**Background**

A supplier of lifesaving equipment sells under its own name to lifeguards, fire brigades and harbours. Swimmers and ring buoys reach few casualties in cold or moving water. The supplier wants a remote-controlled water rescue buoy: thrown in from a quay or boat, steered to the casualty, and driven back with the casualty holding on. Its own workshop does the repairs.

**Goals**

- Bring a casualty home at 2 m/s; reach one at 6 m/s or more when empty.
- Turn on the spot.
- Run 20 minutes at full throttle on one charge.
- Carry 250 N of a person's weight in the water, and stay afloat with the hull flooded.
- Take a 400 N pull toward the stern on any handle.
- Keep children's fingers from moving blades, to ISO 13857.
- Answer its radio at 1 km.
- Hold an action camera (three-prong fitting, M5 thumbscrew) and take 8 mm line.

**Constraints**

- Stowed size at most 1,150 x 900 x 250 mm; mass at most 18 kg, so that two people can launch it.
- Supply 29.6 V nominal, to suit the supplier's chargers; drives rated 2,400 W in all.
- IP68. Fresh and salt water, sun, and knocks against quays and hulls. It is kept ashore and rinsed after use.
- The workshop must be able to change a drive or a battery with hand tools.
- 1,000 a year. It is a premium product: reliability comes before cost, but tooling must suit that volume.
- The maker is a plastics moulder with a machine shop. It can't place metal inserts in the tools of its large mouldings.

## Design

## What the water and the casualty ask

- **Carrying:** 250 N of person, on top of the craft's own weight. I budget 14 kg, or 137 N, so the hull must displace at least 387 N, about 40 l.
- **Energy:** 2,400 W for 20 minutes is 800 Wh.
- **Handles:** 400 N, along the bar or across it.
- **Fingers:** behind a 7 mm slot, ISO 13857 asks 40 mm to the blades for children.

## Where the casualty lies, and what pushes

| Question | Chosen | Rejected | Why |
|---|---|---|---|
| Casualty's place | Chest between two legs | Behind a single hull | Behind it, the casualty lies in the jet's wash |
| Drive | Two fixed 1,200 W jets | One 2,400 W jet with a steered nozzle | Twice the flow needs a 102 mm impeller instead of 72, and a steered nozzle turns the craft only while it also pushes it along |
| Thruster | Impeller in a duct | Open propeller in a cage | A propeller is more efficient, but its cage must stand 40 mm off all round |
| Gearing | None | Reduction gear | At 250 rpm/V the motor already turns at the impeller's speed |
| Batteries | One in each leg | One under the deck hatch | A 229 mm long pack could enter the 88 x 94 mm hatchway only on end, and the hull is at most 200 mm deep |
| Hull | Rotational moulding | Injection moulded halves | Metre-long steel tools and a welded seam don't suit 1,000 a year |

The jets lie 512 mm apart in 140 mm pontoons, which leaves 372 mm for the casualty. One jet ahead and the other stopped give 130 N x 0.256 m = 33 N m of turning moment. Both reverse, so the craft turns on the spot without a rudder.

## Thrust from 1,200 W a side

The outlet is an annulus between radii 15.4 and 31 mm. Less its finger ring and five vanes, it has 1,900 mm² of area. At 8.3 m/s it passes 15.8 l/s, and 15.8 x 8.3 = 131 N at rest. At 2 m/s, 15.8 x 6.3 = 100 N a side is left; at 6 m/s, 36 N.

The motor gives 1.55 N m at 6,400 rpm, or 1,040 W. A controller limited to 80 A allows 3 N m. The jaw coupling is rated 4 N m. The 4 mm drive pin through the 8 mm shaft sees 3,000 / 8 = 375 N at each side, or 30 MPa in shear.

Two 6900 bearings either side of a shaft collar take thrust both ways, against a shoulder and a circlip. Two lip seals run on a hard chromed track with grease between them.

## Keeping fingers out

The finger ring splits the outlet into 7 mm slots, 45 mm from the blades. The intake grate has 44 slots of 7 x 19 mm, the nearest about 47 mm from the blades. Their 5,700 mm² keeps the inflow at 2.8 m/s.

## Keeping water out

Each leg is open at its aft end, and the drive flange closes it. A 4 mm O-ring in a 3 mm groove seals on a land that is routed flat across the mould's parting line. The eight M5 screws stand inside that ring, so each has a bonded seal.

The hull can't have inserts moulded in. Brass self-tapping inserts therefore go into blind bosses, and a loose one opens no leak. The hatch squeezes a 3 mm gasket to 2.3 mm, limited by stops.

If water still gets in, 490 g of foam at 32 kg/m³ fills 15.3 l, and each pack has its own welded case. A probe in each leg gives warning.

## Batteries and heat

Each pack has 8 x 3 cells of 5 Ah: 29.6 V x 15 Ah = 444 Wh, or 888 Wh for two. A cell at 13.7 A makes 1.5 W; over a full charge that warms its 69 g by about 29 K, uncooled.

An aluminium sled carries pack, fuse, protection board and speed controller. It is screwed to the wetted flange, which takes the controller's heat. The motor sits in a housing washed by the intake flow.

## Pieces, materials and processes

| Pieces | Material | Process | What it asks of the shape |
|---|---|---|---|
| Hull | HDPE, 3.5 mm | Rotational moulding, routed | Rounded corners, blind bosses |
| Bumper, key pads | EPDM | Rubber moulding | Undercuts by slides, or small enough to strip |
| Hatch, jet housings, sensor cover | ASA, for the sun | Injection moulding | Even walls, draft |
| Ducts, nozzles, camera mount | PA6-GF30 | Injection moulding | Draft along each core |
| Pack cases, cell holders | PC-ABS V0 | Injection moulding | Clearance at inside corners |
| Flanges, motor and bearing housings | Aluminium 6061-T6 | Turning, hard anodising | Mating bores in one chucking |
| Shafts, spacers, button flange | Stainless 316 | Turning | Round forms |
| Impellers | Aluminium A356 | Investment casting | Bore reamed afterwards |
| Grates, sleds, hangers | Aluminium 5052-H32 | Laser and bend | One thickness |
| Gaskets, films, antenna tray | Silicone, sponge, PET, ABS | Die cutting | Flat outlines |
| Battery link and end plates | Steel DC01, nickel plated | Stamping | Flat, 0.3 mm |
| Main and power boards | FR4 | Etched and soldered | Flat, 78 x 84 mm |
| Buoyancy foam | Polyurethane | Poured in the hull | Cores that come out through the legs |

Motors, controllers, cells, seals, bearings, lamps, sockets, receivers and the power button are bought.

## Leads that let the electronics come out

Both boards hang in one rack under the hatch, held by four screws. Every lead between rack and hull runs round a bight, so the rack lifts out and turns over while plugged in. A draw cord in each leg pulls the leads through ahead of the sled. The receivers lie on top, under plastic.

## Assembly and repair

The hull gets its inserts, then its foam, poured round split cores that leave a socket for each sled. Drive, flange, sled and battery are joined on the bench and slid into the leg as one module. Impeller and jet housing follow, then the rack, hatch and bumper.

To change a battery, the workshop opens the hatch, lifts out the rack, unplugs that leg's leads, peels off the reflective band, takes out eight radial screws and eight flange screws, and draws the module. Eight more screws free the pack, with its fuse and protection board, from the sled. This needs only hand tools, but it is slow and costs a new band. Daily charging uses the deck socket.

## Check against the brief

| Target | Verdict |
|---|---|
| 2 m/s with casualty | To be tested; 200 N of thrust available |
| 6 m/s empty | To be tested; 72 N available |
| Turn on the spot | To be tested; both jets reverse |
| 20 min | Met with new cells, on their rated capacity: 888 Wh / 2,400 W = 22 min; to be tested in cold water. Cells that have faded below 90% miss it, so the number of charges to that point has to be worked out, and the packs changed by then |
| 250 N carried | Met: 46 l displaces 451 N, less 177 N at the 18 kg limit leaves 274 N, and the larger hull adds to it |
| Afloat when flooded | Missed: about 95 N estimated spare, too little for the full 250 N, so a casualty could go under. The hull must grow to hold 20 l more foam, as the room left round rack and leads is too small: 16.3 l make up the missing 155 N at 9.5 N a litre, and the rest covers errors in the estimate. Where the hull grows, and what that does to its trim, drag and mass, has to be worked out |
| 400 N on a handle | To be tested. The worst is the carry bar, a 23 mm tube across a recess about 142 mm wide: held at both ends, 400 N x 142 mm / 8 = 7.1 N m, and 7.1 N m / 915 mm³ = 7.8 MPa |
| ISO 13857 | Met: 45 mm at the outlet, 47 mm at the intake, against the 40 mm asked |
| Radio at 1 km | To be tested |
| Camera, 8 mm line | Met: three-prong mount; six 10 mm rope holes and two leg eyes |
| Size | To be checked once the hull has grown: 1,012 x 800 x 200 mm so far, which leaves 138 mm of length, 100 mm of width and 50 mm of depth for that and the legs' new ends |
| 18 kg | To be weighed. I budgeted 14 kg, but adding up the pieces gives 16.1 kg without cables. The extra foam makes that 16.7 kg, which leaves 1.3 kg for the cables and the larger hull's skin |
| 29.6 V, 2,400 W | Met: 8 cells x 3.7 V = 29.6 V; 2 x 1,200 W = 2,400 W |
| IP68, knocks, sun | To be tested; the hull's HDPE must be a UV-stabilised grade, which isn't specified yet |
| Hand-tool repair | To be tested; screws and plugs, but a long job |
| Cost | Not costed; tools and pieces have to be priced for 1,000 a year |

Two more weak spots remain. Stood upright on its legs, the craft tips at about 7 degrees, so it is stored flat or against a wall. It could still fall on a child, so safety ashore is missed: before release the legs' aft ends must be slanted enough that it can't stand free. Their angle, and the side to which the craft then topples, have to be worked out with the larger hull, which moves its centre of mass. The model still lacks both these slanted ends and the larger hull with its extra foam. The jets mix aluminium and stainless steel in salt water without an anode; they rely on jointing compound, anodising and the rinse after use. This stays open: a salt-water trial must show that these are enough, or each jet needs an anode before release.

design.py (build123d, millimetres) builds the pieces and their assembly, and ends with product, the parts list, where each made piece names the folder of its shop programs. Its other words: bodies: what moves as one, the first standing still; joins: how the copies of a body hold; joints: a tree, each at 0 in the pose drawn; after: joints that move first; holds_by: the pair that keeps a setting, or hand, or load; cables: drawn only; order: each copy with the way it comes from, and how far; show: about six seconds of the product at work; yearly: how many are made in a year; spec: the ratings, loads, sizes and flows of such a product; drives: what moves each axis. Part 1 of 4:

FILE: design.py
import functools
import math

from build123d import *


# ---------------------------------------------------------------- hull: main sizes
# x across, z from stern to bow; "h" is a height above the parting plane y = 0 (the deck faces -y)
JET_X, PONTOON_R, SEAM_Z = 256, 70, 253  # pontoon axis from the centreline, its radius, joint to the jet housing
HALF_BEAM, BAR_R = 399, 14.5  # over the handles; handle bar
WALL = 3.5
SKIN_TOLERANCE = 0.05  # within which the patches of the skin meet
STEM_Z, BOW_SWEEP, BOW_ROUND = 997, 0.62, 75  # bow edge under the bumper, a hyperbola
ARCH_Z, ARCH_R = 440, 235  # crown and radius of the arch between the legs
QUARTER = (352, 342)  # a point on the 45 degree aft edge of the handles
SHOULDER = (375, 809)  # a point on their forward edge
SLOTS = [(405, 557, 45, 14), (613, 761, 14, 22)]  # handle slots: aft end, forward end, and the rounding of the outer corner at each
FORE_AT, FORE_ANGLE, FORE_H, FORE_SLOPE = (150, 955), 25, 25, 0.32  # each half of the foredeck is a plane that rises from the bow
WEB_H, TROUGH_H = 21, 29  # deck at the arch, and in the troughs for the rider's arms
RIDGE_X, RIDGE_Z, RIDGE_BEND, RIDGE_RUN = 90, 791, 430, 44  # grip ridge: a parabola, and the width of its aft wall
CROWN_Z, CROWN_H, CROWN_R = 755, 105, 300  # the hump's top is a sphere, which the hatch continues
HUMP_HALF, HUMP_TAPER, HUMP_SIDE = 82, 0.22, 1.7  # its half width at the crown, narrowing toward the bow; slope of its sides
RAMP_Z, RAMP_H, RAMP_SLOPE = 619, 63, 0.68  # its aft slope, at the sensor cover
NOSE_H, NOSE_SLOPE = 62, 0.38  # its forward slope, at the camera mount
MOUNT_Z, MOUNT_H = 920, 69  # level pad for the camera mount
LAMP_Z, PAD_H, PAD_R = 668, 76, 33  # teardrop pad on each shoulder
BOWL_Z, BOWL_HALF, BOWL_DEPTH = 522, (71, 60), 50  # carry recess
BELLY_H, KEEL_H, KEEL_Z = 52, 95, 750  # underside

# The skin is laid in four-sided patches; these are their corners in plan, for the starboard half
DEGREE = 8
NODES = [(1 - math.cos(math.pi * k / DEGREE)) / 2 for k in range(DEGREE + 1)]
NET_X = [0, 28, 56, 84, 112, 146, 182, 220, 256, 296]
NET_AFT = [456, 455, 450, 441, 429, 410, 385, 335, 332, 330]
NET_FORE = [970, 968, 963, 955, 944, 928, 911, 891, 871, 848]
NET_CENTRE = [456, 485, 522, 560, 592, 630, 675, 730, 785, 820, 852, 888, 925, 970]
NET_SIDE = [330, 364, 396, 455, 510, 566, 604, 645, 685, 727, 768, 797, 823, 848]
NET_HANDLE = [324, 357, 380, 385, 385, 385, 385, 385, 385, 385, 376, 358, 332, 304]
NET_SLOTS = [(2, 5), (6, 10)]

# ---------------------------------------------------------------- deck fittings
# self-tapping brass inserts by thread: outside, pitch of that thread, pilot hole, length; screwed into blind bosses instead of moulded in
INSERT = {3: (5.5, 1.6, 4.2, 7), 4: (7, 1.75, 5.4, 9), 5: (8, 1.75, 6.4, 11)}
SMALL_THREAD = (6, 1, 5)  # tapped in bosses, for vent and key switches: diameter, pitch, drill
SMALL_CORE, LEG_CORE = (4.2, 5), (INSERT[5][2], 15)  # diameter and depth of the pins that mould those bosses, and the inserts' pilots in the legs' ends
# by a pin's depth, the wall round its tip: three points, each beside and beyond the tip's edge; the deepest run cool and take less powder
BOSS_TIP = {5: [(3, 0.8), (1.5, 2.6), (0.2, 3.2)], 8: [(3.2, 0.6), (1.6, 2.7), (-0.6, 3.7)], 10: [(3.5, 0.4), (2.2, 2.6), (-1.2, 4)], 15: [(3.6, -1), (2.5, 1.3), (0.6, 2.9)]}
HATCH_AFT_Z, HATCH_R, HATCH_FRONT_Z, HATCH_FRONT_HALF, HATCH_NOTCH, HATCH_EDGE = 741, 74.5, 830, 57, 6, 1.5
SEAT_H, HATCH_GAP, HATCH_WALL, HATCH_FILLET = 82, 0.8, 2.5, 1.25
GASKET, GASKET_SET, STOP_D = 3, 2.3, 7  # hatch gasket, free and squeezed, and the stop round each screw that stands on its insert
HATCH_H, HATCH_FLOOR, CAP_D = SEAT_H + GASKET_SET, 3, 8.5
HATCH_SCREWS = [(0, 812), (0, 681), *((side * x, z) for x, z in ((46, 816), (54, 776), (60, 736), (43, 697)) for side in (1, -1))]
OPENING, OPENING_R, BAY_Z = (88, 94), 14, 753  # under the hatch
LED_Z = 766  # status light, at the middle of the antenna symbol
BUTTON_X, BUTTON_Z, BUTTON_H, BUTTON_TILT = 20, 869, 79, 15  # power button to port, charging socket to starboard
BUTTON_D, BUTTON_FLANGE, BUTTON_POCKET, BUTTON_SCREWS = 16, (36, 4), 34, 28
BUTTON_HEAD, BUTTON_FACE, BUTTON_THREAD, BUTTON_DEPTH, BUTTON_TABS = 18, 12, 15, 26, 7  # 16 mm panel push button
THIN, THIN_SET = 1.5, 1  # closed-cell gaskets under button flange and camera mount, and the depth of their pockets
GUARD_D, GUARD_BASE, GUARD_HINGE = 25, 1.5, (15.5, 2.5)
CHARGE = dict(flange=(36, 25), pitch=29, body=17, cap=(22, 15))  # 17 mm sealed series, two-hole flange
SOCKET = dict(flange=(30, 18), pitch=23, body=11, cap=(15, 14))  # 13 mm sealed series, two-hole flange
SOCKET_Z, SOCKET_FLANGE, SPARE_Z = 709, 2.5, 747
MOUNT_D, MOUNT_BASE, MOUNT_PITCH, MOUNT_PIN, MOUNT_FACE, MOUNT_TILT = 31, 4, 24, (7.5, 22), (-8.5, 10.4), 40
MOUNT_POCKET, MOUNT_WALL, BOW_THREAD, BOW_NUT = ((18.4, 28.6), 7), 3.5, (8, 0.75, 6.5), (10, 2)  # the bow socket has an M8 x 0.75 bushing and a panel nut
PRONG, PRONG_GAP, PRONG_R, PRONGS_HALF, THUMB_THREAD = 3, 3.2, 7.5, 8.8, 22  # action camera three-prong fitting, for an M5 thumbscrew
LAMP_D, LAMP_SEAT, LAMP_SINK, LAMP_BASE, LENS_HIGH, LENS_R = 52, 56, 2, 4, 12, 34  # two-inch round marker lamp: a potted base under a snap-on lens
LAMP_PITCH, LAMP_HOLE, LAMP_PILOT, LAMP_RING, LAMP_GROOVE = 32, 8, 5, (14, 2.5), (1.9, 3.2)  # two screws squeeze its O-ring by 24% round the lead's hole
LENS_WALL, LENS_BARB, LENS_SNAP = 1.4, 0.35, (1, 2.4)  # the heights of its rim and of its catch
COVER_RECESS, COVER_SINK, COVER, COVER_PITCH, COVER_NOTCH = (77, 28), 10, (71, 25, 4.5), 60, (8, 1)
ARROW_Z, ARROW, ARROW_SINK = 655, (16, 9, 9, 7), 0.4  # on the ramp: width and length of its head, and of its shaft
CREASE_X, CREASE_Z, CREASE_TAPER, CREASE_R, CREASE_SINK = (84, 52), (678, 885), 0.2, 2, 0.4
KEY_AT, KEY_ANGLE, PANEL_SINK = (146, 849), 20, 1
KEY_SWITCH, KEY_POCKET, KEY_STUDS = (0, -1), (9.6, 3.5), [(-26, -3.8), (26, -3.8)]  # under each pad
STUD_NECK, STUD_HEAD = (5, 1.3), (6.6, 2.8)  # diameter and height of the studs that a pad is buttoned on
PANEL = [(98, 845), (196, 815), (212, 838), (203, 866), (101, 905), (86, 869)]  # shallow flat round each key pad
STRIP_Z, STRIP, FILM, BAND, BAND_GAP = 468, (277, 56), 0.5, 50, 1  # reflective film
BAR_Z, BAR_H, CARRY_R = 520, 14.5, 11.5  # carry bar
BAR_FLARE = (56, 10.5, 17, 30, 24)  # a cone at each end: x, radius there, length, half angle, lean toward the belly
ROPE_HOLES = [(362.5, 792, 26), (379.5, 587, 0), (366.5, 388, -36)]  # x, z, and the direction of the edge from there
ROPE_D, ROPE_EDGE, ROPE_THICK, SCALLOP_R, SCALLOP_AT = 10, 17.5, 22, 17.5, 9
# bumper rows: x, aft edge z, leading edge z, height of the deck at the aft edge, of the crest, of the crest below
BUMPER = [(0, 949, 1007, 50, 50, 42), (49, 947, 1002, 45, 50, 41), (90, 937, 988, 38, 45, 40), (131, 922, 969, 37, 44, 40), (170, 905, 950, 37, 43, 39), (190, 896, 940, 36, 43, 39),
          (210, 886, 936, 36, 47, 38), (251, 852, 914, 40, 48, 40), (280, 835, 898, 40, 47, 40), (306, 828, 883, 35, 43, 36), (335, 825, 866, 25, 34, 29), (360, 827, 851, 10, 21, 19)]
CREST_RUN, CREST_BLEND, BLOCK_HALF, BLOCK_CREST, BLOCK_Z, BLOCK_CROWN = 12, 0.35, (49, 30), 66, 1008, 2.5  # the crest is rounded over this share of its run; the nose block is crowned
KNOB_X, KNOB_HALF, KNOB_HIGH = 120, 20, 6  # a swelling of the leading edge, either side of the block
BUMPER_SCREWS, BUMPER_LIP, BUMPER_SLEEVE, BUMPER_SINK = [(70, 958), (180, 914), (285, 848)], 3.5, (4.3, 6, 3), 0.3  # from below, through sleeves that limit the squeeze
BUMPER_POCKET = (13, 14, 38)  # for each washer: floor, height, and a flare that lets its slide draw straight down

SPIGOT_R, SPIGOT_Z, LEG_OPENING, LEG_OPENING_R = 66, 236, (85, 84), 10
FACE_STOCK = 1  # what the router takes off each leg's end, located from that leg's own spigot and shoulder; spigot and pilots stay as moulded
FLANGE_PCD, FLANGE_SPREAD, FLANGE_HOLE = 103, 16, 5.6  # eight screws, in pairs along the opening's sides; their holes take up 0.5% of shrinkage
SEAM_GAP, SEAM_GASKET = 2, 3  # the black joint between hull and jet housing, and the free thickness of the sponge in it
POD_Z = SEAM_Z - SEAM_GAP
POD_END_R, POD_WALL, POD_RING = 65, 3, (50, 53)
EYE_X, EYE_Z, EYE_R, EYE_THICK = 80, 156, 15, 8
INTAKE_Z, INTAKE_L, INTAKE_HALF = 149, 88, 51  # window in the housing's underside: its middle, its length, and half its angle
GRATE_R, GRATE_T, GRATE_L, GRATE_HALF, GRATE_SINK = 66.5, 4, 101, 62, 6.9  # rolled grate over it: inner radius, thickness, length, half angle, countersinks
GRATE_SLOT, GRATE_BAR, GRATE_SLOTS, GRATE_SCREWS, GRATE_INSERT = (7, 19), 4, (11, 4), (56.5, 39), 4  # slots round and along; the screws' angle and pitch, and their inserts
LEDGE_R, LEDGE_LAP = (62.3, 63.5), 3  # the ledge that carries the grate: its inner radius aft and forward, and how far it runs past the rebate
SIGN_Z, SIGN_SIDE = 78, 52  # moulded warning triangle
FLANGE_R, FLANGE_T = 66.7, 12
FLANGE_Z = SPIGOT_Z - FLANGE_T
FACE_RING, FACE_GROOVE, BONDED_SEAL = (115, 4), (3, 5.2), (5.7, 10, 1)  # O-ring between flange and hull, its groove's depth and width, and the seal under each screw
DRAIN_R, DRAIN_ANGLE, DRAIN_D, DRAIN_SEAL = 49, 45, 6, (6.7, 11, 1)  # a plug on a bonded seal, at the lowest corner of the leg
POD_SCREW_Z, POD_SCREW_COUNT, POD_HOLE = FLANGE_Z + 5, 8, 7.2  # the screws' heads stand in the housing's wall, as pins
CAN_R, CAN_Z, COLLAR_R, COLLAR_T, COLLAR_PCD, CAN_SPIGOT = 32, 152, 41, 6, 73, 9
MOTOR_D, MOTOR_L, MOTOR_Z, MOTOR_PCD, MOTOR_PILOT, MOTOR_WEB = 56, 74, 164, 30, 22, 5
NOSE_Z, NOSE_R, NOSE_FLANGE, NOSE_PCD, NOSE_SPIGOT = 80, 15, 6, 55, (23, 6.5)
O_GROOVE = (1.6, 2.7)  # depth and width for a 2 mm cord
SHAFT_D, SHAFT_Z, SHAFT_THREAD, SHAFT_RELIEF, SHAFT_FLAT = 8, (41, 137), (6, 54), (4.6, 2.5), (3.5, 10)
BEARING_BORE, BEARING_D, BEARING_W, BEARING_Z, SHAFT_COLLAR = 10, 22, 6, (101, 118), 13  # 6900 bearings, either side of a collar
SEAL_D, SEAL_W, SEAL_STOP = 24, 7, 96.5  # two 8 x 24 x 7 seals, against a shoulder
SEAL_TRACK, CHROME = (80, 100), 0.025  # where the shaft is hard chromed for their lips, and how thick
BORE_CLIP = (23, 1.1, 1)  # DIN 472: groove diameter, its width, ring
COUPLING_Z, COUPLING_L, COUPLING_D, COUPLING_HUB = 127, 30, 19, 10
IMPELLER_Z, HUB_L, HUB_R, TIP_R, BLADES, BLADE_PITCH, BLADE_SWEEP, BLADE_T = 51, 28, 15, 36, 3, 51, 100, 3
PIN_Z, PIN, PIN_SINK, HUB_BORE, TAP_DEPTH, RIM_DEPTH = 76.5, (4, 16), 5.4, 8.05, 8, 9.5
BORE_R, DUCT_WALL, DUCT_Z, DUCT_FLANGE, BELL, DUCT_PCD = TIP_R + 1, 2.5, 48.5, (56, 4.5), (83, 21), 100
BELL_R, POD_RING_R = BORE_R + BELL[1] + 2.3, BORE_R + DUCT_WALL + 0.2
EXIT_R, EXIT_Z, TAIL_Z, WAIST, NOZZLE_FLANGE, VANES = 31, 12, 2, (35.5, 32), 4.5, 5
TAIL_R = HUB_R + 0.4
FLANGE_FILLET, TAIL_FILLET, VANE_FILLET = 2, 2.5, 1  # the nozzle's inside corners
SOCKET_FILLET, DUCT_CHAMFER = 0.8, 0.5  # in the nozzle's socket, and on the duct's end that seats there
FINGER_RING = (1.6, 14)  # its wall and length; it parts the outlet into slots of 7 mm, 45 mm from the blades, where ISO 13857 asks 40 for children

# ---------------------------------------------------------------- batteries and electronics
CELL_D, CELL_L, CELL_PITCH, SERIES, PARALLEL = 21.2, 70, 22.5, 8, 3  # 21700 cells
CELL_CAP, LIP_HOLE = (10, 1), 12  # the plus cap's diameter and its height over the can's shoulder, which a lip of the holder covers up to this hole
PACK_Z, HOLDER_T, HOLDER_H, HOLDER_R, PLATE_T, PLATE = 517, 8, 69, 12, 0.3, (36, 58)
HOLDER, CLINCH_D, CLINCH_H = (SERIES * CELL_PITCH + 2, HOLDER_H), 4.2, 1.5
CASE, CASE_WALL, CASE_R, CASE_DRAFT = (72, 226, HOLDER_H + 0.2), 1.5, 3, 0.5  # the pack's sealed case: its inside under the roof, wall, inside corner, draft
CASE_RIM, CASE_LIP, CASE_EAR, CASE_RIB = 4, (1.2, 2), (121, 9, 3), (30, 22, 1.3)  # height of the weld; the lip inside it; the ears' place, width and thickness; the stop ribs' place, height and root
CASE_FILLET, HOLDER_CHAMFER = 0.8, 0.4  # inside floor and roof, and at the ribs' roots; the holders' edges clear it
GLANDS = {"minus": (-14, 0, -1), "balance": (14, -18, -1), "plus": (-14, 0, 1)}  # x and y from the pack's axis, and the end of the case
GLAND_D, GLAND_HOLE, GLAND_THREAD, GLAND_FLATS, GLAND_HIGH, GLAND_NUT = 12, 12.2, 8, 15, 22, (18, 5)  # M12 x 1.5, IP68
SLED_T, SLED_HALF, SLED_UNDER, SLED_SIDE, SLED_END, SLED_TIP = 2.5, 38.5, 39, 14, 19, 678
SLED_TOP, SLED_TAPER, SLED_WINDOW = -33, (265, 360), (56, 210)  # its sides stand tall at the flange, and fall toward the pack
SLED_SCREWS = [(sx * 27, sy * 25) for sy in (1, -1) for sx in (1, -1)]
SLED_FLOOR = SLED_UNDER - SLED_T
CASE_H = CASE[2] + 2 * CASE_WALL
PACK_Y, PACK_TOP = SLED_FLOOR - CASE_WALL - HOLDER_H / 2, SLED_FLOOR - CASE_H
ESC, ESC_Z, BMS, BMS_Z, FUSE, FUSE_Z, PROBE, PROBE_Z = (44, 76, 22), 295, (46, 56, 12), 363, (46, 24, 18), 664, (20, 10, 5), 248
UNIT_PITCH, UNIT_EAR = 54, 4
FOAM_Z, FOAM_Y, FOAM_HALF, FOAM_GAP = (240, 590), 25, 315, 0.9  # it fills the legs and the belly, and is drawn just clear of wall and handles
FOAM_PLAY, FOAM_LEAD, CABLE_WAY, NUT_WAY = 0.5, 60, 48, 9  # a socket cored in it carries each sled: its play, its lead-in, and the widths of the ways over the pack and for the clinch nuts
CORE_CLEAR, CORE_KEY = 0.5, (56, 1)  # by which the socket's core passes the leg's opening; width and taper of the key that spreads its four cheeks
BOARD, BOARD_R, BOARD_PITCH, TRAY_T, BOARD_T, STANDOFFS = (78, 84), 8, (66, 72), 2, 1.6, (30, 8, 12)
HANGER_T, HANGER_AT, HANGER_FOOT, HANGER_SCREW, HANGER_SHELF = 1.5, 45.5, (15, 61), (20, 56), (76, 31)  # from the hatchway's middle: web, tip of a foot and its screw, edge of the shelf
TRAY_H = SEAT_H + HANGER_T
MAIN_H = TRAY_H - STANDOFFS[0] - BOARD_T
SHELF_H = MAIN_H - STANDOFFS[1] - HANGER_T
POWER_H = SHELF_H + HANGER_T - STANDOFFS[2]  # the power board hangs face down: with the rack lifted out, nothing stands round its plugs and fuses
# plugs on the two boards, in each board's own x and y
SIDE_PLUGS = {"key": 27, "socket": 15.5, "lamp": 4, "controller": -6.5, "leak": -17, "battery": -27}
MAIN_PLUGS = {"supply": (-17, -35.5), "satellite": (-3, -36), "service": (17, -36), "receiver": (-15, 36), "status": (0, 36), "bow socket": (15, 36),
              **{f"{side} {name}": (x, y) for side, x in (("starboard", 34), ("port", -34)) for name, y in SIDE_PLUGS.items()}}
SUPPLY_PLUG_H = 11  # JST VH, at both ends of the main board's supply lead
POWER_PITCH, FUSE_HOLDERS = 11, (27.1, 34.3)  # of the XT90 plugs; each drive's two fuse holders, from the board's middle
POWER_PLUGS = {"starboard battery": (-26, -23), "port battery": (26, -23), "starboard controller": (-26, 23), "port controller": (26, 23), "charger": (-20, -35), "button": (-14, 36), "supply": (14, 35.5)}
BIGHT_X, BIGHT_Z = 76, 825  # every lead runs forward round this point and back, so that the rack can be lifted out and turned over while it is plugged

UP, DOWN = (Align.CENTER, Align.CENTER, Align.MIN), (Align.CENTER, Align.CENTER, Align.MAX)
SIDES = (1, -1)  # starboard, port


# ---------------------------------------------------------------- the hull's skin
def blend(a, b, width):
    """The smaller of a and b, filleted where they differ by less than width."""
    near = max(width - abs(a - b), 0) / width
    return min(a, b) - near**3 * width / 6


def cove(a, b, width):
    """The larger of a and b, filleted likewise."""
    return -blend(-a, -b, width)


def ease(value, start, end):
    """0 at start, 1 at end, smooth between."""
    t = min(max((value - start) / (end - start), 0), 1)
    return t**3 * (10 - 15 * t + 6 * t * t)


def fore_run(x, z):
    """Distance aft of the foredeck's leading line."""
    turn = math.radians(FORE_ANGLE)
    return (FORE_AT[0] - x) * math.sin(turn) + (FORE_AT[1] - z) * math.cos(turn)


def deck_height(x, z):
    """The deck between the pontoons: troughs, grip ridge, foredeck and hump."""
    trough = WEB_H + (TROUGH_H - WEB_H) * ease(z, ARCH_Z - 60, RAMP_Z) + 8 * ease(x, 170, 0) * ease(z, ARCH_Z, RAMP_Z)
    ridge = RIDGE_Z - cove(blend(x, 235, 60) - RIDGE_X, 0, 30) ** 2 / RIDGE_BEND
    ahead = cove(z - ridge, HUMP_HALF + 5 - x - 60 * ease(z, ridge - 20, ridge - 110), 40)
    fore = FORE_H + FORE_SLOPE * blend(fore_run(math.hypot(x, 10), z), 136, 24)
    deck = trough + (fore - trough) * ease(ahead, -RIDGE_RUN / 2, RIDGE_RUN / 2) * ease(z, RAMP_Z, RAMP_Z + 120)
    sphere = CROWN_H - CROWN_R + math.sqrt(max(CROWN_R**2 - x * x - (z - CROWN_Z) ** 2, 0))
    nose = NOSE_H - NOSE_SLOPE * (z - MOUNT_Z) - x * x / (2 * CROWN_R) - 80 * ease(z, 860, 700)
    top = blend(cove(sphere, nose, 4), RAMP_H + RAMP_SLOPE * (z - RAMP_Z) - x * x / (2 * CROWN_R), 12)
    half = HUMP_HALF - HUMP_TAPER * cove(z - CROWN_Z, -30, 60)
    hump = top - (HUMP_SIDE - 0.7 * ease(z, 830, 920) - 0.7 * ease(z, 720, 600)) * cove(x - half - 3, 0, 16)
    deck = cove(deck, hump, 36)
    switches = BUTTON_H + 0.6 - (z - BUTTON_Z) * math.tan(math.radians(BUTTON_TILT))
    deck += (switches - deck) * ease(math.hypot(cove(x - BUTTON_X, 0, 8), z - BUTTON_Z), 42, 14)
    return deck + (MOUNT_H - deck) * ease(math.hypot(x, z - MOUNT_Z + 3), 35, 16)


def belly_depth(x, z):
    """The underside between the pontoons: a shallow keel that rises to the bow."""
    keel = (KEEL_H - BELLY_H) * ease(x, 230, -20) * ease(z, ARCH_Z, KEEL_Z)
    belly = WEB_H + (BELLY_H - WEB_H) * ease(z, ARCH_Z - 150, ARCH_Z + 110) + keel
    return blend(belly, FORE_H + 0.36 * fore_run(math.hypot(x, 60), z), 30)


def plumb_line(x, z, side):
    """The hull along the line through (x, z), on the deck's side (1) or the belly's (-1): a function of h that is 0 on the skin and negative inside."""
    x = abs(x)
    rise = math.hypot(BOW_ROUND, BOW_SWEEP * x)
    bow = (z - STEM_Z + rise - BOW_ROUND) / math.hypot(1, BOW_SWEEP**2 * x / rise)
    shoulder = 0.85 * (x - SHOULDER[0]) + 0.53 * (z - SHOULDER[1])
    edge = cove(cove(cove(bow, shoulder, 30), x - HALF_BEAM, 55), (x - QUARTER[0] + QUARTER[1] - z) / math.sqrt(2), 45)
    arch = ARCH_R - math.hypot(x, z - ARCH_Z + ARCH_R)
    web = cove(cove(edge + 16 * ease(x, JET_X, HALF_BEAM + 20), arch, 20), blend(x - JET_X, SLOTS[1][1] + 2 - z, 40), 25) + 60 * ease(z, SEAM_Z + 70, SEAM_Z)
    grip = edge
    for aft, forward, aft_round, forward_round in SLOTS:
        grip = cove(grip, -cove(cove(x - HALF_BEAM + 2 * BAR_R, aft - z, aft_round), z - forward, forward_round), 10)
    grip = cove(cove(grip + 30 * ease(z, SEAM_Z + 90, SEAM_Z), z - SLOTS[1][1] - 85, 50), JET_X + 5 - x, 20)
    web_h = deck_height(x, z) if side > 0 else belly_depth(x, z)
    web_rim = 26 + 54 * ease(x, JET_X - 110, HALF_BEAM - 70) * ease(z, RAMP_Z, CROWN_Z)
    grip_h = BAR_R + 8 * ease(x, HALF_BEAM - 20, JET_X + 50)
    tube = math.hypot(x - JET_X, max(z - 730, 0) * 0.66)
    bowl = BOWL_DEPTH * ease(cove(math.hypot(x, abs(z - BOWL_Z) * ease(abs(z - BOWL_Z), -12, 12) + 22) - BOWL_HALF[1] - 22, x - BOWL_HALF[0], 14), 9, -23) * (side > 0)
    along = min(max(z - LAMP_Z, 0), 130)
    pad_rim = math.hypot(x - JET_X, z - LAMP_Z - along) - PAD_R + 11 * ease(along, -10, 80)
    pad = max(1 - cove(pad_rim, 0, 7) / 30, 0) ** 3 * ease(z, 815, 745) * (side > 0)

    def slab(plan, rim, high, h):
        return rim * (math.hypot(max(plan + rim, 0) / rim, h / high) - 1)

    def outside(h):
        h += bowl
        body = blend(math.hypot(tube, h) - PONTOON_R, slab(web, web_rim, web_h, h), 40)
        body = blend(body, slab(grip, grip_h, grip_h, h), 42)
        return body + (h - PAD_H - body) * pad

    return outside, -bowl


def root(f, a, b):
    """Where f passes 0 between a and b."""
    fa, fb = f(a), f(b)
    while abs(fb) > 1e-11 and abs(b - a) > 1e-12:
        c = b - fb * (b - a) / (fb - fa)
        fc = f(c)
        a, fa = (b, fb) if fc * fb < 0 else (a, fa / 2)
        b, fb = c, fc
    return b


@functools.cache
def skin(x, z, side, rim=False):
    """The point of the skin over (x, z) and its outward normal."""
    outside, low = plumb_line(x, z, side)
    h, e = 0 if rim else root(outside, low, 2 * CROWN_H), 0.01
    slope = lambda dx, dz: plumb_line(x + dx, z + dz, side)[0](h) - plumb_line(x - dx, z - dz, side)[0](h)
    normal = (slope(e, 0), -side * (outside(h + e) - outside(h - e)), slope(0, e))
    return (x, -side * h, z), tuple(n / math.hypot(*normal) for n in normal)


def mix(a, b, t):
    return tuple(p + (q - p) * t for p, q in zip(a, b))


def outline_point(inner, outer):
    """Where the line from a point inside the hull to one outside crosses its outline."""
    return mix(inner, outer, root(lambda t: plumb_line(*mix(inner, outer, t), 1)[0](0), 0, 1))


@functools.cache
def patch_grids():
    """For each patch, its grid of (x, z, lies on the outline)."""
    last = len(NET_SIDE) - 1
    net = []
    for k in range(last + 1):
        line = lambda row, x: NET_CENTRE[row] + (NET_SIDE[row] - NET_CENTRE[row]) * x / NET_X[-1]
        row = [(x, line(k, x) + (aft - line(0, x)) * (1 - k / last) ** 3 + (fore - line(last, x)) * (k / last) ** 3) for x, aft, fore in zip(NET_X, NET_AFT, NET_FORE)]
        net.append([*row, ((NET_X[-1] + NET_HANDLE[k]) / 2, NET_SIDE[k]), (NET_HANDLE[k], NET_SIDE[k])])
    leg = [(x, SEAM_Z) for x in NET_X[-3:]]
    cells = [(leg[i], leg[i + 1], net[0][7 + i], net[0][8 + i]) for i in range(2)]
    cells += [(*net[k][i:i + 2], *net[k + 1][i:i + 2]) for k in range(last) for i in range(11) if i < 9 or not any(a <= k < b for a, b in NET_SLOTS)]
    grids = [[[(*mix(mix(a, b, u), mix(c, d, u), v), False) for u in NODES] for v in NODES] for a, b, c, d in cells]
    # rim patches run from the net's border toward an aim outside the hull, and end on the outline
    arch = [(p, mix(p, (0, SEAM_Z), 0.6)) for p in net[0][:8]] + [(leg[0], (100, SEAM_Z))]
    outer = [(leg[2], (400, SEAM_Z)), (net[0][9], (360, 270)), (net[0][10], (375, 280))]
    outer += [(p, mix(p, (120, 590), -0.2)) for p in [row[11] for row in net] + net[last][10:3:-1]] + [(p, (1.2 * p[0], p[1] + 70)) for p in net[last][3::-1]]
    borders = [arch, outer]
    for (a, b), (aft, forward, _, _) in zip(NET_SLOTS, SLOTS):
        ring = [*net[a][9:11], *(net[k][11] for k in range(a, b + 1)), net[b][10], *(net[k][9] for k in range(b, a - 1, -1))]
        borders.append([(p, (349, min(max(p[1], aft + 24), forward - 24))) for p in ring])
    for border in borders:
        for (a, aim_a), (b, aim_b) in zip(border, border[1:]):
            rays = [(p := mix(a, b, u), outline_point(p, mix(aim_a, aim_b, u))) for u in NODES]
            grids.append([[(*mix(p, q, math.sin(v * math.pi / 2)), v == 1) for v in NODES] for p, q in rays])
    return grids


@functools.cache
def fitting():
    """The weights that turn points at the NODES into the poles of a Bezier curve through them."""
    rows = [[math.comb(DEGREE, k) * t**k * (1 - t) ** (DEGREE - k) for k in range(DEGREE + 1)] + [float(t == s) for s in NODES] for t in NODES]
    for k in range(DEGREE + 1):
        rows[k] = [v / rows[k][k] for v in rows[k]]
        rows = [row if i == k else [v - row[k] * p for v, p in zip(row, rows[k])] for i, row in enumerate(rows)]
    return [row[DEGREE + 1:] for row in rows]


def patch(points):
    """The Bezier face through a square grid of points at the NODES."""
    for _ in range(2):
        points = [[[sum(w * p[axis] for w, p in zip(weights, row)) for axis in range(3)] for row in points] for weights in fitting()]
    return Face.make_bezier_surface(points)


@functools.cache
def fair_body(inset):
    """The hull's fair shape ahead of the jet housings, inset from its skin."""
    def point(x, z, rim, side):
        place, normal = skin(round(x, 9), round(z, 9), side, rim)
        return [p - inset * n for p, n in zip(place, normal)]

    half = [patch([[point(*node, side) for node in row] for row in grid]) for grid in patch_grids() for side in (1, -1)]
    faces = half + Compound(half).mirror(Plane.YZ).faces()
    ends = Wire.combine(e for e in Shell(faces).edges() if abs(e.center().Z - SEAM_Z) < 0.01)
    return Solid(Shell(faces + [Face(end) for end in ends]))


# ---------------------------------------------------------------- places on the hull; z of each points out of it
def deck(x, z, h, tilt=0):
    """A place on the deck, its y toward the bow; a positive tilt leans it forward."""
    return Location((x, -h, z), (90 - tilt, 0, 0))


def foredeck(side, x, z):
    """A place on the flat round a key pad, its x along the pad."""
    turn, along = math.radians(FORE_ANGLE), math.radians(KEY_ANGLE)
    normal = Vector(side * FORE_SLOPE * math.sin(turn), -1, FORE_SLOPE * math.cos(turn)).normalized()
    way = Vector(math.cos(along), 0, -side * math.sin(along))
    way.Y = -way.dot(normal) / normal.Y
    return Plane((side * x, PANEL_SINK - FORE_H - FORE_SLOPE * fore_run(x, z), z), x_dir=way, z_dir=normal).location


def belly(x, z):
    point, normal = skin(x, z, -1)
    return Plane(point, z_dir=normal).location


def ring(diameter, count, start=0):
    return [Rot(0, 0, start + 360 * k / count) * Pos(diameter / 2, 0) for k in range(count)]


def pair(place, pitch):
    return [place * Pos(side * pitch / 2, 0) for side in SIDES]


def crown(x, z):
    return CROWN_H - CROWN_R + math.sqrt(CROWN_R**2 - x * x - (z - CROWN_Z) ** 2)


FLIP = Rot(180, 0, 0)
JETS = [Pos(side * JET_X, 0, 0) for side in SIDES]
HATCH_SEAT = deck(0, 0, SEAT_H)
BUTTON_SEAT = deck(0, BUTTON_Z, BUTTON_H, BUTTON_TILT)
CHARGE_SEAT, POWER_SEAT = pair(BUTTON_SEAT, 2 * BUTTON_X)
MOUNT_SEAT = deck(0, MOUNT_Z, MOUNT_H - 1)
COVER_SEAT = deck(0, RAMP_Z, RAMP_H - COVER_SINK, -math.degrees(math.atan(RAMP_SLOPE)))
LAMP_SEATS = [deck(side * JET_X, LAMP_Z, PAD_H - LAMP_SINK) for side in SIDES]
SOCKET_SEATS = [deck(side * JET_X, SOCKET_Z, PAD_H - 0.5) for side in SIDES]
KEY_SEATS = [foredeck(side, *KEY_AT) for side in SIDES]
BUMPER_SEATS = [belly(side * x, z) for side in SIDES for x, z in BUMPER_SCREWS]
HATCH_POINTS = [HATCH_SEAT * Pos(x, z) for x, z in HATCH_SCREWS]
SOCKET_POINTS = [*pair(CHARGE_SEAT, CHARGE["pitch"]), *(p for seat in SOCKET_SEATS for p in pair(seat, SOCKET["pitch"]))]
LAMP_POINTS = [p for seat in LAMP_SEATS for p in pair(seat, LAMP_PITCH)]
POWER_POINTS = pair(POWER_SEAT * Rot(0, 0, 90), BUTTON_SCREWS)
HANGER_POINTS = [(sx * HANGER_SCREW[0], sy * HANGER_SCREW[1]) for sy in SIDES for sx in SIDES]
STUD_SEATS = [seat * Pos(*stud) for seat in KEY_SEATS for stud in KEY_STUDS]
SWITCH_SEATS = [seat * Pos(*KEY_SWITCH) for seat in KEY_SEATS]
FLANGE_POINTS = [p for side in SIDES for p in ring(FLANGE_PCD, 4, side * FLANGE_SPREAD)]
SUNK_POINTS = [*(seat * Pos(0, 0, -BUMPER_SINK) for seat in BUMPER_SEATS), *(p for side in SIDES for p in pair(deck(side * JET_X, SPARE_Z, PAD_H - 0.2), MOUNT_PITCH))]  # each on a small flat
INSERTS = {
    3: [*SOCKET_POINTS, *POWER_POINTS, *pair(MOUNT_SEAT, MOUNT_PITCH), *pair(COVER_SEAT, COVER_PITCH), *STUD_SEATS, *(deck(x, BAY_Z + y, SEAT_H) for x, y in HANGER_POINTS), *LAMP_POINTS],
    4: [*HATCH_POINTS, *SUNK_POINTS],
    5: [jet * Pos(0, 0, SPIGOT_Z) * p * FLIP for jet in JETS for p in FLANGE_POINTS],
}
# the mould's pins, each of which leaves a blind pocket in a boss: place, diameter, depth
CORES = [*((place, INSERT[d][2], INSERT[d][3] + 1) for d in (3, 4) for place in INSERTS[d]), *((place * Pos(0, 0, FACE_STOCK), *LEG_CORE) for place in INSERTS[5]),
         *((seat, *SMALL_CORE) for seat in (COVER_SEAT, *SWITCH_SEATS))]
# holes drilled through the hull's wall, 3 mm or more from any insert; every fitting seals on the moulded outer face, whatever the wall
HOLE_DEPTH, THREAD_DEPTH = WALL + INSERT[3][3] + 2, WALL + SMALL_CORE[1] + 2
HULL_HOLES = [(POWER_SEAT, BUTTON_D + 0.5), (CHARGE_SEAT, CHARGE["body"] + 0.5), (MOUNT_SEAT, 8), *((seat, SOCKET["body"] + 0.5) for seat in SOCKET_SEATS),
              *((seat, LAMP_HOLE) for seat in LAMP_SEATS)]
HULL_THREADS = [(seat, SMALL_THREAD) for seat in (COVER_SEAT, *SWITCH_SEATS)]


# ---------------------------------------------------------------- shared features
def turned(*profile):
    """A profile of (r, z) revolved about z; a third number rounds that corner."""
    with BuildPart() as part:
        with BuildSketch(Plane.XZ) as section:
            with BuildLine():
                Polyline(*[p[:2] for p in profile], close=True)
            make_face()
            for r, z, radius in (p for p in profile if len(p) > 2):
                fillet(section.vertices().sort_by_distance((r, z, 0))[0], radius)
        revolve(axis=Axis.Z)
    return part.part


def recess(outline, high=30):
    with BuildPart() as room:
        extrude(outline, amount=high)
    return room.part


def round_recess(diameter, depth, high=6):
    return turned((0, high), (0, -depth), (diameter / 2, -depth), (diameter / 2, high))


def core_pin(diameter, depth, long=1.5):
    r = diameter / 2
    return turned((0, long), (0, -depth), (r - 0.5, -depth), (r, 0.5 - depth), (r, long))


def rounded_rectangle(size, radius):
    with BuildSketch() as outline:
        RectangleRounded(*size, radius)
    return outline.sketch


def hatch_outline(grown=0):
    """A shield: round aft, tapering forward, with a shallow notch between two ears."""
    with BuildSketch() as outline:
        with BuildLine():
            ear = Vector(HATCH_FRONT_HALF, HATCH_FRONT_Z - HATCH_AFT_Z)
            tangent = (HATCH_R * ear.normalized()).rotate(Axis.Z, -math.degrees(math.acos(HATCH_R / ear.length)))
            side = Line((HATCH_FRONT_HALF, HATCH_FRONT_Z), tangent + (0, HATCH_AFT_Z))
            RadiusArc(side @ 1, (0, HATCH_AFT_Z - HATCH_R), HATCH_R)
            Polyline(side @ 0, (40, HATCH_FRONT_Z), (27, HATCH_FRONT_Z - HATCH_NOTCH), (0, HATCH_FRONT_Z - HATCH_NOTCH))
            Line((0, HATCH_FRONT_Z - HATCH_NOTCH), (0, HATCH_AFT_Z - HATCH_R))
        make_face()
        fillet(outline.vertices().filter_by(lambda v: v.X > 1 and v.Y > CROWN_Z + 50), 12)
        mirror(about=Plane.YZ)
        if grown:
            offset(amount=grown)
    return outline.sketch


def strip_layer(inner, outer):
    """The shape of a reflective strip, between two radii about the z axis."""
    with BuildPart() as layer:
        with BuildSketch(Plane.XZ):
            SlotOverall(*STRIP, rotation=90)
        extrude(amount=outer)
        add(turned((inner, -STRIP[0]), (outer - 0.5, -STRIP[0]), (outer - 0.5, STRIP[0]), (inner, STRIP[0])), mode=Mode.INTERSECT)
    return layer.part


def scallop(grown):
    """What a rope hole takes from the handle: a round dent on both faces, a notch in the edge, and the hole."""
    half, bore, mouth, dent = ROPE_THICK / 2 - 1.02 * grown, ROPE_D / 2 + grown, 2.5 - 0.3 * grown, SCALLOP_R + 0.5 * grown
    bend = 6 + 0.52 * grown
    ends = ((dent - 0.2, 0), (dent + 7.8, 6)) if grown else ((45, 0),)
    edges = [Plane.XZ.offset(side * along) * Pos(ROPE_EDGE - grown - 40, 0) * RectangleRounded(80 + 2 * flare, 2 * (half + flare), 8 - grown + flare) for side in (-1, 1) for along, flare in ends[::side]]
    with BuildPart() as neck:
        loft(edges, ruled=True)
        add(turned((0, -half - 1), (bore + mouth + 1, -half - 1), (bore, mouth - half), (bore, half - mouth), (bore + mouth + 1, half + 1), (0, half + 1)), mode=Mode.SUBTRACT)
    sections = [Pos(SCALLOP_AT + 10, 0, side * (half + rise)) * SlotCenterToCenter(20, 2 * (dent + flare)) for side in (-1, 1) for rise, flare in ((0, 0), (bend, bend), (bend + 24, bend + 12))[::side]]
    with BuildPart() as cut:
        loft(sections, ruled=True)
        if grown:
            with Locations((SCALLOP_AT + 11, 0)):
                Box(20, 2 * (dent + grown), 2 * (half + 2.5))
        add(neck.part, mode=Mode.SUBTRACT)
    return cut.part


def arrow():
    """The sunk arrow that shows which side is up."""
    (wide, long, shaft, stem), (point, normal) = ARROW, skin(0, ARROW_Z, 1)
    with BuildSketch() as figure:
        Polygon((0, long), (-wide / 2, 0), (-shaft / 2, 0), (-shaft / 2, -stem), (shaft / 2, -stem), (shaft / 2, 0), (wide / 2, 0), align=None)
        fillet(figure.vertices(), 0.8)
    return Plane(point, x_dir=(1, 0, 0), z_dir=normal).offset(-ARROW_SINK) * recess(figure.sketch, 3)


def crease():
    (wide, narrow), (aft, forward) = CREASE_X, CREASE_Z
    stations = [skin(blend(wide, narrow + CREASE_TAPER * (forward - z), 8), z, 1) for z in range(aft, forward + 1, 9)]
    with BuildPart() as groove:
        with BuildLine():
            path = Spline(*[Vector(point) + (CREASE_R - CREASE_SINK) * Vector(normal) for point, normal in stations])
        with BuildSketch(Plane(path @ 0, x_dir=stations[0][1], z_dir=path % 0)):
            Circle(CREASE_R)
        sweep()
    return groove.part


def hatch_rim():
    """What breaks the edge of the hatch's recess."""
    outline = hatch_outline(HATCH_GAP).face()

    def profile(edge, t):
        spot, out = edge @ t, (edge % t).cross(Vector(0, 0, 1))
        (x, y, z), out = skin(round(spot.X, 6), round(spot.Y, 6), 1)[0], out * math.copysign(1, out.dot(spot - outline.center()))
        return [(x + across * out.X, y + down, z + across * out.Y) for across, down in ((-0.5, HATCH_EDGE + 0.5), (HATCH_EDGE + 3, -3), (-0.5, -3))]

    bands = [[profile(edge, t) for t in NODES] for edge in outline.outer_wire().edges()]
    return Solid(Shell([patch([[mix(p[k - 1], p[k], v) for v in NODES] for p in band]) for band in bands for k in range(3)])).fix()


def carry_bar(inset):
    x, radius, length, spread, lean = BAR_FLARE
    start = radius - 0.96 * inset / math.cos(math.radians(spread))
    flare = turned((0, 0), (start, 0), (start + length * math.tan(math.radians(spread)), length), (0, length))
    with BuildPart() as bar:
        with Locations((0, -BAR_H, BAR_Z)):
            Cylinder(CARRY_R - inset, 2 * (x + length + 12), rotation=(0, 90, 0))
        add([Plane((side * x, -BAR_H, BAR_Z), x_dir=(0, 0, 1), z_dir=Vector(side, 0, 0).rotate(Axis.Z, side * lean)) * flare for side in SIDES])
    return bar.part


# The powder follows the mould evenly and rounds off its corners: these are what the wall takes from the room inside
def boss(diameter, depth):
    foot, tip = diameter / 2 + WALL, [(diameter / 2 + beside, -depth - beyond) for beside, beyond in BOSS_TIP[depth]]
    return turned((0, 1), (foot + 2.2, 1), (foot + 2.1, 0.5 - WALL), (foot + 0.35, -1.1 - WALL), *tip, (0, tip[-1][1]))


def shallow_lining(outline, high=8):
    """Behind a shallow recess with this floor."""
    with BuildPart() as lining:
        loft([Pos(0, 0, z) * offset(outline, by, mode=Mode.PRIVATE) for by, z in ((-0.6, -WALL), (1.9, 0.7 - WALL), (WALL + 2.6, 0.2), (WALL + 2.9, high))], ruled=True)
    return lining.part


def deep_lining(outline, seat, fill):
    """Behind a recess whose sides stand square to the parting plane; the outline is its plan, and the seat lies in its floor."""
    floor, middle = Plane(seat), outline.face().center()

    def profile(edge, t):
        spot, out = edge @ t, (edge % t).cross(Vector(0, 0, 1))
        corner, down, out = floor.intersect(Axis((spot.X, 0, spot.Y), (0, 1, 0))), -floor.z_dir, Vector(out.X, 0, out.Y) * math.copysign(1, out.dot(spot - middle))
        side = corner + out * (WALL + 0.1)
        point, normal = map(Vector, skin(round(side.X, 6), round(side.Z, 6), 1))
        along = Vector(out.X, -out.dot(normal) / normal.Y, out.Z).normalized()  # outward along the skin
        top, reach = point - Vector(0, WALL / normal.Y, 0), 0.7 + fill * cove(along.Y, 0, 0.4) * (2.6 + 7 * along.Y)  # the sharper the rim, the more powder it holds
        low = Vector(side.X, blend(top.Y + reach, side.Y - 0.4, 2), side.Z)
        beyond = low + (top + along * 0.8 * reach - low) * 1.5
        bend = corner + (down + out).normalized() * (1.04 + 0.14 * down.dot(out)) * WALL
        return [tuple(p) for p in (corner + down * WALL, bend, side, low, beyond, Vector(beyond.X, -CROWN_H - WALL, beyond.Z))]

    bands = [[profile(edge, t) for t in NODES] for edge in outline.face().outer_wire().edges()]
    sides = Shell([patch([[mix(p[k], p[k + 1], v) for v in NODES] for p in band]) for band in bands for k in range(5)])
    flat = lambda plane: Face(Wire(e for e in sides.edges() if all(abs(plane.to_local_coords(e @ t).Z) < 1e-4 for t in (0, 0.5, 1))))
    return Solid(Shell([*sides.faces(), flat(floor.offset(-WALL)), flat(Plane.XZ.offset(CROWN_H + WALL))]))

# ---------------------------------------------------------------- hull and what covers it
@functools.cache
def hull_form(inset):
    """The hull as its mould forms it, less the pins (inset 0), or the room inside it (inset WALL)."""
    r, z = SPIGOT_R - inset, SPIGOT_Z - FACE_STOCK + inset
    neck = [(r, SEAM_Z), (r + 0.8, SEAM_Z + 2.4), (r + 4.2, SEAM_Z + 4.6), (r + 4.2, SEAM_Z + 8)] if inset else [(r, SEAM_Z + 8)]
    spigot = turned((0, z), (r, z, 6 - 0.7 * inset), *neck, (0, SEAM_Z + 8))
    with BuildSketch() as panel:
        with BuildLine():
            Polyline(*[(KEY_SEATS[0].inverse() * foredeck(1, *corner)).position for corner in PANEL], close=True)
        make_face()
        fillet(panel.vertices(), 10)
    cover = Pos(0, RAMP_Z) * SlotOverall(*COVER_RECESS)
    shallow = shallow_lining if inset else lambda outline: recess(outline, 12)
    starboard = [KEY_SEATS[0] * shallow(panel.sketch), LAMP_SEATS[0] * shallow(Circle(LAMP_SEAT / 2 + 0.22 * inset)), SOCKET_SEATS[0] * shallow(Circle((SOCKET["flange"][0] + 1) / 2)),
                 *(deck(x, z, 0) * Rot(0, 0, turn) * scallop(inset) for x, z, turn in ROPE_HOLES)]
    middle = [BUTTON_SEAT * shallow(rounded_rectangle((2 * BUTTON_X + 39, 39), 18)), MOUNT_SEAT * shallow(Circle(MOUNT_D / 2 + 3))]
    if inset:
        middle += [deep_lining(hatch_outline(HATCH_GAP), HATCH_SEAT, 1), deep_lining(cover, COVER_SEAT, 0.75)]
    else:
        starboard.append(crease())
        middle += [HATCH_SEAT * recess(hatch_outline(HATCH_GAP)), hatch_rim(), (deck(0, 0, RAMP_H - 40) * recess(cover, 70)).split(Plane(COVER_SEAT)), arrow(),
                   *(place * recess(Circle(INSERT[4][0] / 2 + 0.3), 2) for place in SUNK_POINTS)]
    strips = [] if inset else [jet * Pos(0, 0, STRIP_Z) * strip_layer(PONTOON_R - FILM, PONTOON_R + 3) for jet in JETS]
    additions = [*(jet * spigot for jet in JETS), carry_bar(inset)]
    with BuildPart() as form:
        add(fair_body(inset))
        if inset:
            Box(3 * HALF_BEAM, 3 * PONTOON_R, SEAM_Z + 4.6, align=UP, mode=Mode.SUBTRACT)
        add(additions)
        add([*starboard, *(cut.mirror(Plane.YZ) for cut in starboard), *middle, *strips], mode=Mode.SUBTRACT)
    return form.part


def cored_form(inset):
    """The same, with the pins' pockets or with the bosses round them."""
    body, seats = hull_form(inset), [place * (boss if inset else core_pin)(diameter, depth) for place, diameter, depth in CORES]
    with BuildPart() as form:
        add(body)
        add(seats, mode=Mode.SUBTRACT)
    return form.part


def hollow_hull():
    """Outer and inner skin, joined through a hole in the end of each leg."""
    faces = [*cored_form(0).faces(), *cored_form(WALL).faces()]
    for jet in JETS:
        window = jet * Pos(0, 0, SPIGOT_Z - FACE_STOCK) * recess(Circle(CAN_R), WALL)
        for lid in window.faces().filter_by(GeomType.PLANE):
            end = next(f for f in faces if f.geom_type == GeomType.PLANE and (f.center() - lid.center()).length < 0.1)
            faces = [*(f for f in faces if f is not end), *end.cut(lid).faces()]
        faces += window.faces().filter_by(GeomType.CYLINDER)
    return Solid(Shell(faces))


def make_hull():
    hatchway = HATCH_SEAT * Pos(0, BAY_Z, -WALL - 3) * recess(rounded_rectangle(OPENING, OPENING_R), WALL + 4)
    opening = Pos(0, 0, SPIGOT_Z - 1) * recess(rounded_rectangle(LEG_OPENING, LEG_OPENING_R), SEAM_Z - SPIGOT_Z)
    stock = Pos(0, 0, SPIGOT_Z) * round_recess(2 * PONTOON_R, 2 * FACE_STOCK, high=0)  # the sealing land is cut flat, across the parting line
    holes = [*(place * round_recess(d, HOLE_DEPTH, high=0.3) for place, d in HULL_HOLES), *(place * round_recess(size[0], THREAD_DEPTH, high=0.3) for place, size in HULL_THREADS)]
    shell = hollow_hull()
    with BuildPart() as hull:
        add(shell)
        add([hatchway, *holes, *(jet * cut for jet in JETS for cut in (opening, stock))], mode=Mode.SUBTRACT)
    for corner in hull.part.vertices():
        corner.wrapped.TShape().UpdateTolerance(SKIN_TOLERANCE)
    return hull.part


SOCKET_Y = (PACK_TOP - FOAM_PLAY, SLED_UNDER + FOAM_PLAY)


def sled_socket():
    """What a split core keeps free of foam: the sled with its pack, grooves for the clinch nuts, and the way for the leads. All of it lies inside the leg's opening."""
    (top, under), (wide, high) = SOCKET_Y, [size - 2 * CORE_CLEAR for size in LEG_OPENING]
    section = Pos(0, (top + under) / 2) * rounded_rectangle((2 * (SLED_HALF + SLED_T + FOAM_PLAY), under - top), 2 * SLED_T + FOAM_PLAY)
    mouth = rounded_rectangle((wide + 0.2, high + 0.2), LEG_OPENING_R - CORE_CLEAR)
    with BuildPart() as socket:
        with BuildSketch(Plane.XY.offset(SPIGOT_Z)):
            add(section)
            with Locations(*pair(Pos(0, under), UNIT_PITCH)):
                RectangleRounded(NUT_WAY, high - 2 * under, 1.5)
            with Locations((0, top)):
                RectangleRounded(CABLE_WAY, high + 2 * top, 3)
        extrude(amount=SLED_TIP + 5 - SPIGOT_Z)
        loft([Pos(0, 0, SPIGOT_Z) * mouth, Pos(0, 0, SPIGOT_Z + FOAM_LEAD) * offset(section, -0.2, mode=Mode.PRIVATE)], ruled=True)
    return socket.part


def make_buoyancy_foam():
    """Poured in the legs with the hull upright, on their end walls and the cores' plates, and in the belly with it flat; it keeps a flooded hull afloat, and carries the sleds."""
    (aft, level), neck = FOAM_Z, SEAM_Z + 6
    body, socket = fair_body(WALL + FOAM_GAP), sled_socket()
    with BuildPart() as stub:  # in the spigot, between the inserts' bosses
        with Locations((0, 0, aft)):
            Cylinder(SPIGOT_R - WALL - FOAM_GAP, neck + 1 - aft, align=UP)
        with BuildSketch(Plane.XY.offset(aft)):
            with Locations(*FLANGE_POINTS):
                Rectangle(40, LEG_CORE[0] + 2 * (WALL + FOAM_GAP + 0.5))
        extrude(amount=SEAM_Z + FOAM_GAP - aft, mode=Mode.SUBTRACT)
    with BuildPart() as foam:
        with BuildSketch(Plane.YZ):
            Polygon((-CROWN_H, neck), (CROWN_H, neck), (CROWN_H, STEM_Z), (FOAM_Y, STEM_Z), (FOAM_Y, level), (-CROWN_H, level), align=None)
        extrude(amount=FOAM_HALF, both=True)
        add([*(jet * socket for jet in JETS), *(seat * round_recess(20, INSERT[4][3] + WALL + 3) for seat in BUMPER_SEATS)], mode=Mode.SUBTRACT)
        add(body, mode=Mode.INTERSECT)
        add([jet * (stub.part - socket) for jet in JETS])
    return foam.part


def bumper_row(x):
    """The bumper's sizes at x, on a smooth curve through its rows."""
    k = max(i for i, row in enumerate(BUMPER[:-1]) if row[0] <= x)
    before, a, b, after = BUMPER[max(k - 1, 0)], BUMPER[k], BUMPER[k + 1], BUMPER[min(k + 2, len(BUMPER) - 1)]
    t, run = (x - a[0]) / (b[0] - a[0]), b[0] - a[0]
    return [p + (q - p) * t * t * (3 - 2 * t) + run * t * (1 - t) * ((1 - t) * (q - o) / (b[0] - before[0]) - t * (r - p) / (after[0] - a[0])) for o, p, q, r in zip(before, a, b, after)][1:]


def bumper_crest(aft, front):
    return aft + min(CREST_RUN, (front - aft) / 3)


def bumper_section(x, aft, front, lip, crest, under):
    """Across the bumper: a bevel from the deck up to the rounded crest, a full round nose, and a lower lip."""
    run = bumper_crest(aft, front) - aft
    deep = front - aft - run
    nose = [(x, -crest, aft + run), (x, -0.9 * crest, aft + run + 0.62 * deep), (x, -0.55 * crest, front), (x, 0, front + 0.13 * deep), (x, 0.55 * under, front), (x, 0.9 * under, aft + run + 0.62 * deep), (x, under, aft + run)]
    foot, knee = (x, -lip - 1.5, aft), mix(nose[0], nose[1], -CREST_BLEND * run / (0.62 * deep))
    corners = [nose[-1], (x, under - 1, aft), foot, mix(knee, foot, 0.5)]
    return Wire([Edge.make_bspline(nose, [0, 0, 0, 0, 0.25, 0.5, 0.75, 1, 1, 1, 1], 3), *(Edge.make_line(a, b) for a, b in zip(corners, corners[1:])), Edge.make_bezier(corners[-1], knee, nose[0])])


@functools.cache
def bumper_form():
    """The bumper before the bow is taken out of it."""
    def rib(x):
        aft, front, *heights = bumper_row(x)
        return bumper_section(x, aft, front + KNOB_HIGH * ease(abs(x - KNOB_X), KNOB_HALF, 0), *heights)

    half = Solid.make_loft([rib(x) for x in sorted({*range(20, BUMPER[-1][0] + 1, 10), *range(KNOB_X - KNOB_HALF - 5, KNOB_X + KNOB_HALF + 10, 5)})])
    foot, top = BLOCK_HALF
    aft, front, lip, crest, under = bumper_row(foot)
    high = lambda x, fall: bumper_section(x, aft + 1 - fall, BLOCK_Z - fall / 2, BLOCK_CREST - 10 - fall, BLOCK_CREST - fall, under + 8)
    flank = Solid.make_loft([high(top, BLOCK_CROWN), bumper_section(foot, aft - 4, front - 9, lip + 1, crest + 1, under - 4)], ruled=True)
    with BuildPart() as form:
        add([Solid.make_loft([high(-top, BLOCK_CROWN), high(0, 0), high(top, BLOCK_CROWN)]), flank, flank.mirror(Plane.YZ)])
        add([half, half.mirror(Plane.YZ)])
    return form.part


def bumper(punched=True):
    floor, high, flare = BUMPER_POCKET
    pocket = Pos(0, 0, BUMPER_LIP) * Cone(floor / 2, floor / 2 + high * math.tan(math.radians(flare)), high, align=UP)
    with BuildPart() as part:
        add(bumper_form())
        add(fair_body(0), mode=Mode.SUBTRACT)
        add([seat * pocket for seat in BUMPER_SEATS], mode=Mode.SUBTRACT)
        if punched:
            add([seat * round_recess(BUMPER_SLEEVE[1], 4) for seat in BUMPER_SEATS], mode=Mode.SUBTRACT)
    return part.part


def make_bumper():
    return bumper()


def dome(less):
    """The hatch's crown, in the hatch's frame: x across, y along the hull, z up from its rim."""
    with BuildPart() as ball:
        with Locations((0, CROWN_Z, CROWN_H - CROWN_R - HATCH_H)):
            Sphere(CROWN_R - less, rotation=(0, 90, 0))
    return ball.part


BOARD_POINTS = [(sx * BOARD_PITCH[0] / 2, sy * BOARD_PITCH[1] / 2) for sx in SIDES for sy in SIDES]


def make_hatch():
    with BuildPart() as room:
        loft([hatch_outline(-HATCH_WALL), Pos(0, 0, 30) * hatch_outline(-HATCH_WALL - 0.8)], ruled=True)
        add(dome(HATCH_WALL), mode=Mode.INTERSECT)
        with Locations(*HATCH_SCREWS):
            Cone(6, 6.5, 25, align=UP, mode=Mode.SUBTRACT)
        fillet(room.faces().filter_by(GeomType.SPHERE).edges(), HATCH_FILLET)  # where rim and bosses meet the crown's underside
    with BuildPart() as symbol:
        with BuildSketch(Plane((0, LED_Z))):
            for radius in (15, 11, 7):
                Circle(radius)
                Circle(radius - 2, mode=Mode.SUBTRACT)
            for turn in (0, 180):
                Triangle(a=44, b=31, c=31, align=(Align.CENTER, Align.MAX), rotation=turn, mode=Mode.SUBTRACT)
            with Locations((0, -10.5)):
                Trapezoid(4.5, 13, 85)
        extrude(amount=30)
        add(dome(0.4), mode=Mode.SUBTRACT)
    with BuildPart() as hatch:
        loft([hatch_outline(), Pos(0, 0, 30) * hatch_outline(-0.8)], ruled=True)
        add(dome(0), mode=Mode.INTERSECT)
        fillet(hatch.faces().filter_by(GeomType.SPHERE).edges(), HATCH_EDGE)
        add([room.part, symbol.part], mode=Mode.SUBTRACT)
        with Locations(*HATCH_SCREWS):
            Cylinder(STOP_D / 2, GASKET_SET, align=DOWN)
            add(turned((0, -GASKET_SET), (2.3, -GASKET_SET), (2.2, HATCH_FLOOR), (CAP_D / 2 - 0.2, HATCH_FLOOR), (CAP_D / 2 + 0.1, 25), (0, 25)), mode=Mode.SUBTRACT)
        with Locations((0, LED_Z)):
            Cylinder(1.55, 30, align=UP, mode=Mode.SUBTRACT)
    return hatch.part


def make_hatch_gasket():
    with BuildPart() as gasket:
        with BuildSketch():
            add(hatch_outline())
            with Locations((0, BAY_Z)):
                RectangleRounded(*OPENING, OPENING_R, mode=Mode.SUBTRACT)
                with Locations(*pair(Pos(), 2 * HANGER_SCREW[0])):  # for the hangers' feet
                    RectangleRounded(HANGER_FOOT[0] + 1, 2 * HANGER_FOOT[1] + 1, 4.5, mode=Mode.SUBTRACT)
            with Locations(*HATCH_SCREWS):
                Circle(STOP_D / 2 + 0.2, mode=Mode.SUBTRACT)
        extrude(amount=GASKET)
    return gasket.part


def make_sensor_cover():
    length, width, high = COVER
    with BuildPart() as cover:
        with BuildSketch():
            SlotOverall(length, width)
        extrude(amount=high, taper=2)
        fillet(cover.faces().sort_by(Axis.Z)[-1].edges(), 1)
        with BuildSketch():
            RectangleRounded(COVER_PITCH - 8, width - 3.6, 4)
        extrude(amount=high - 1.6, taper=2, mode=Mode.SUBTRACT)
        with Locations((0, -width / 2)):  # the vent breathes through this notch
            Box(COVER_NOTCH[0], 6, COVER_NOTCH[1], align=UP, mode=Mode.SUBTRACT)
        with Locations(*pair(Pos(0, 0, high), COVER_PITCH)):
            Hole(1.7)
    return cover.part


def stud_head():
    (neck, low), (head, high) = STUD_NECK, STUD_HEAD
    return turned((0, 0), (neck / 2, 0), (neck / 2, low), (head / 2, low), (head / 2, low + 0.5), (neck / 2 - 0.4, high), (0, high))


def key_room():
    """Under a key pad: sockets for its two studs, room for the switch, and a hollow that lets the key give, with a pip over the switch's button."""
    with BuildPart() as room:
        with BuildSketch():
            with Locations((0, 2)):
                RectangleRounded(33, 7.6, 2)
            with Locations(KEY_SWITCH):
                Circle(2, mode=Mode.SUBTRACT)
        extrude(amount=5.3)
        with Locations(KEY_SWITCH):
            Cylinder(KEY_POCKET[0] / 2, KEY_POCKET[1], align=UP)
        with Locations(*KEY_STUDS):
            add(stud_head())
    return room.part


def key_pad(side):
    """A rubber blade with a raised key, over a sealed switch; it is buttoned on two studs, and closes no hole in the hull."""
    with BuildPart() as pad:
        with BuildSketch():
            with BuildLine():
                ThreePointArc((-46, 0.5), (0, 2), (46, 0.5))
                Spline((46, 0.5), (33, -9.5), (0, -12), (-30, -11.5), (-46, 0.5))
            make_face()
        extrude(amount=7)
        with Locations((0, 2, -16)):
            Cylinder(22, 110, rotation=(0, 90, 0), mode=Mode.INTERSECT)
        with BuildSketch():
            with Locations((0, 2)):
                RectangleRounded(37, 11, 3)
        extrude(amount=7.5, taper=5)
        fillet(pad.faces().sort_by(Axis.Z)[-1].edges(), 1)
        add(key_room(), mode=Mode.SUBTRACT)
        if side < 0:
            mirror(about=Plane.YZ, mode=Mode.REPLACE)
    return pad.part


def make_starboard_key_pad():
    return key_pad(1)


def make_port_key_pad():
    return key_pad(-1)


MOUNT_SOCKET = Location((0, *MOUNT_FACE), (MOUNT_TILT, 0, 0))
MOUNT_AXIS = Location((0, *MOUNT_PIN), (0, 90, 0))
MOUNT_NUT = MOUNT_AXIS * Pos(0, 0, 2 - PRONGS_HALF) * FLIP


def mount_bores():
    """The thumbscrew's hole, and the pocket that keeps its nut from turning."""
    with BuildPart() as bores:
        with BuildSketch(Plane(MOUNT_NUT)):
            RegularPolygon(4.05, 6, major_radius=False)
        extrude(amount=20)
        with Locations(MOUNT_AXIS * Pos(0, 0, 1)):
            Cylinder(2.6, 2 * PRONGS_HALF)
    return bores.part
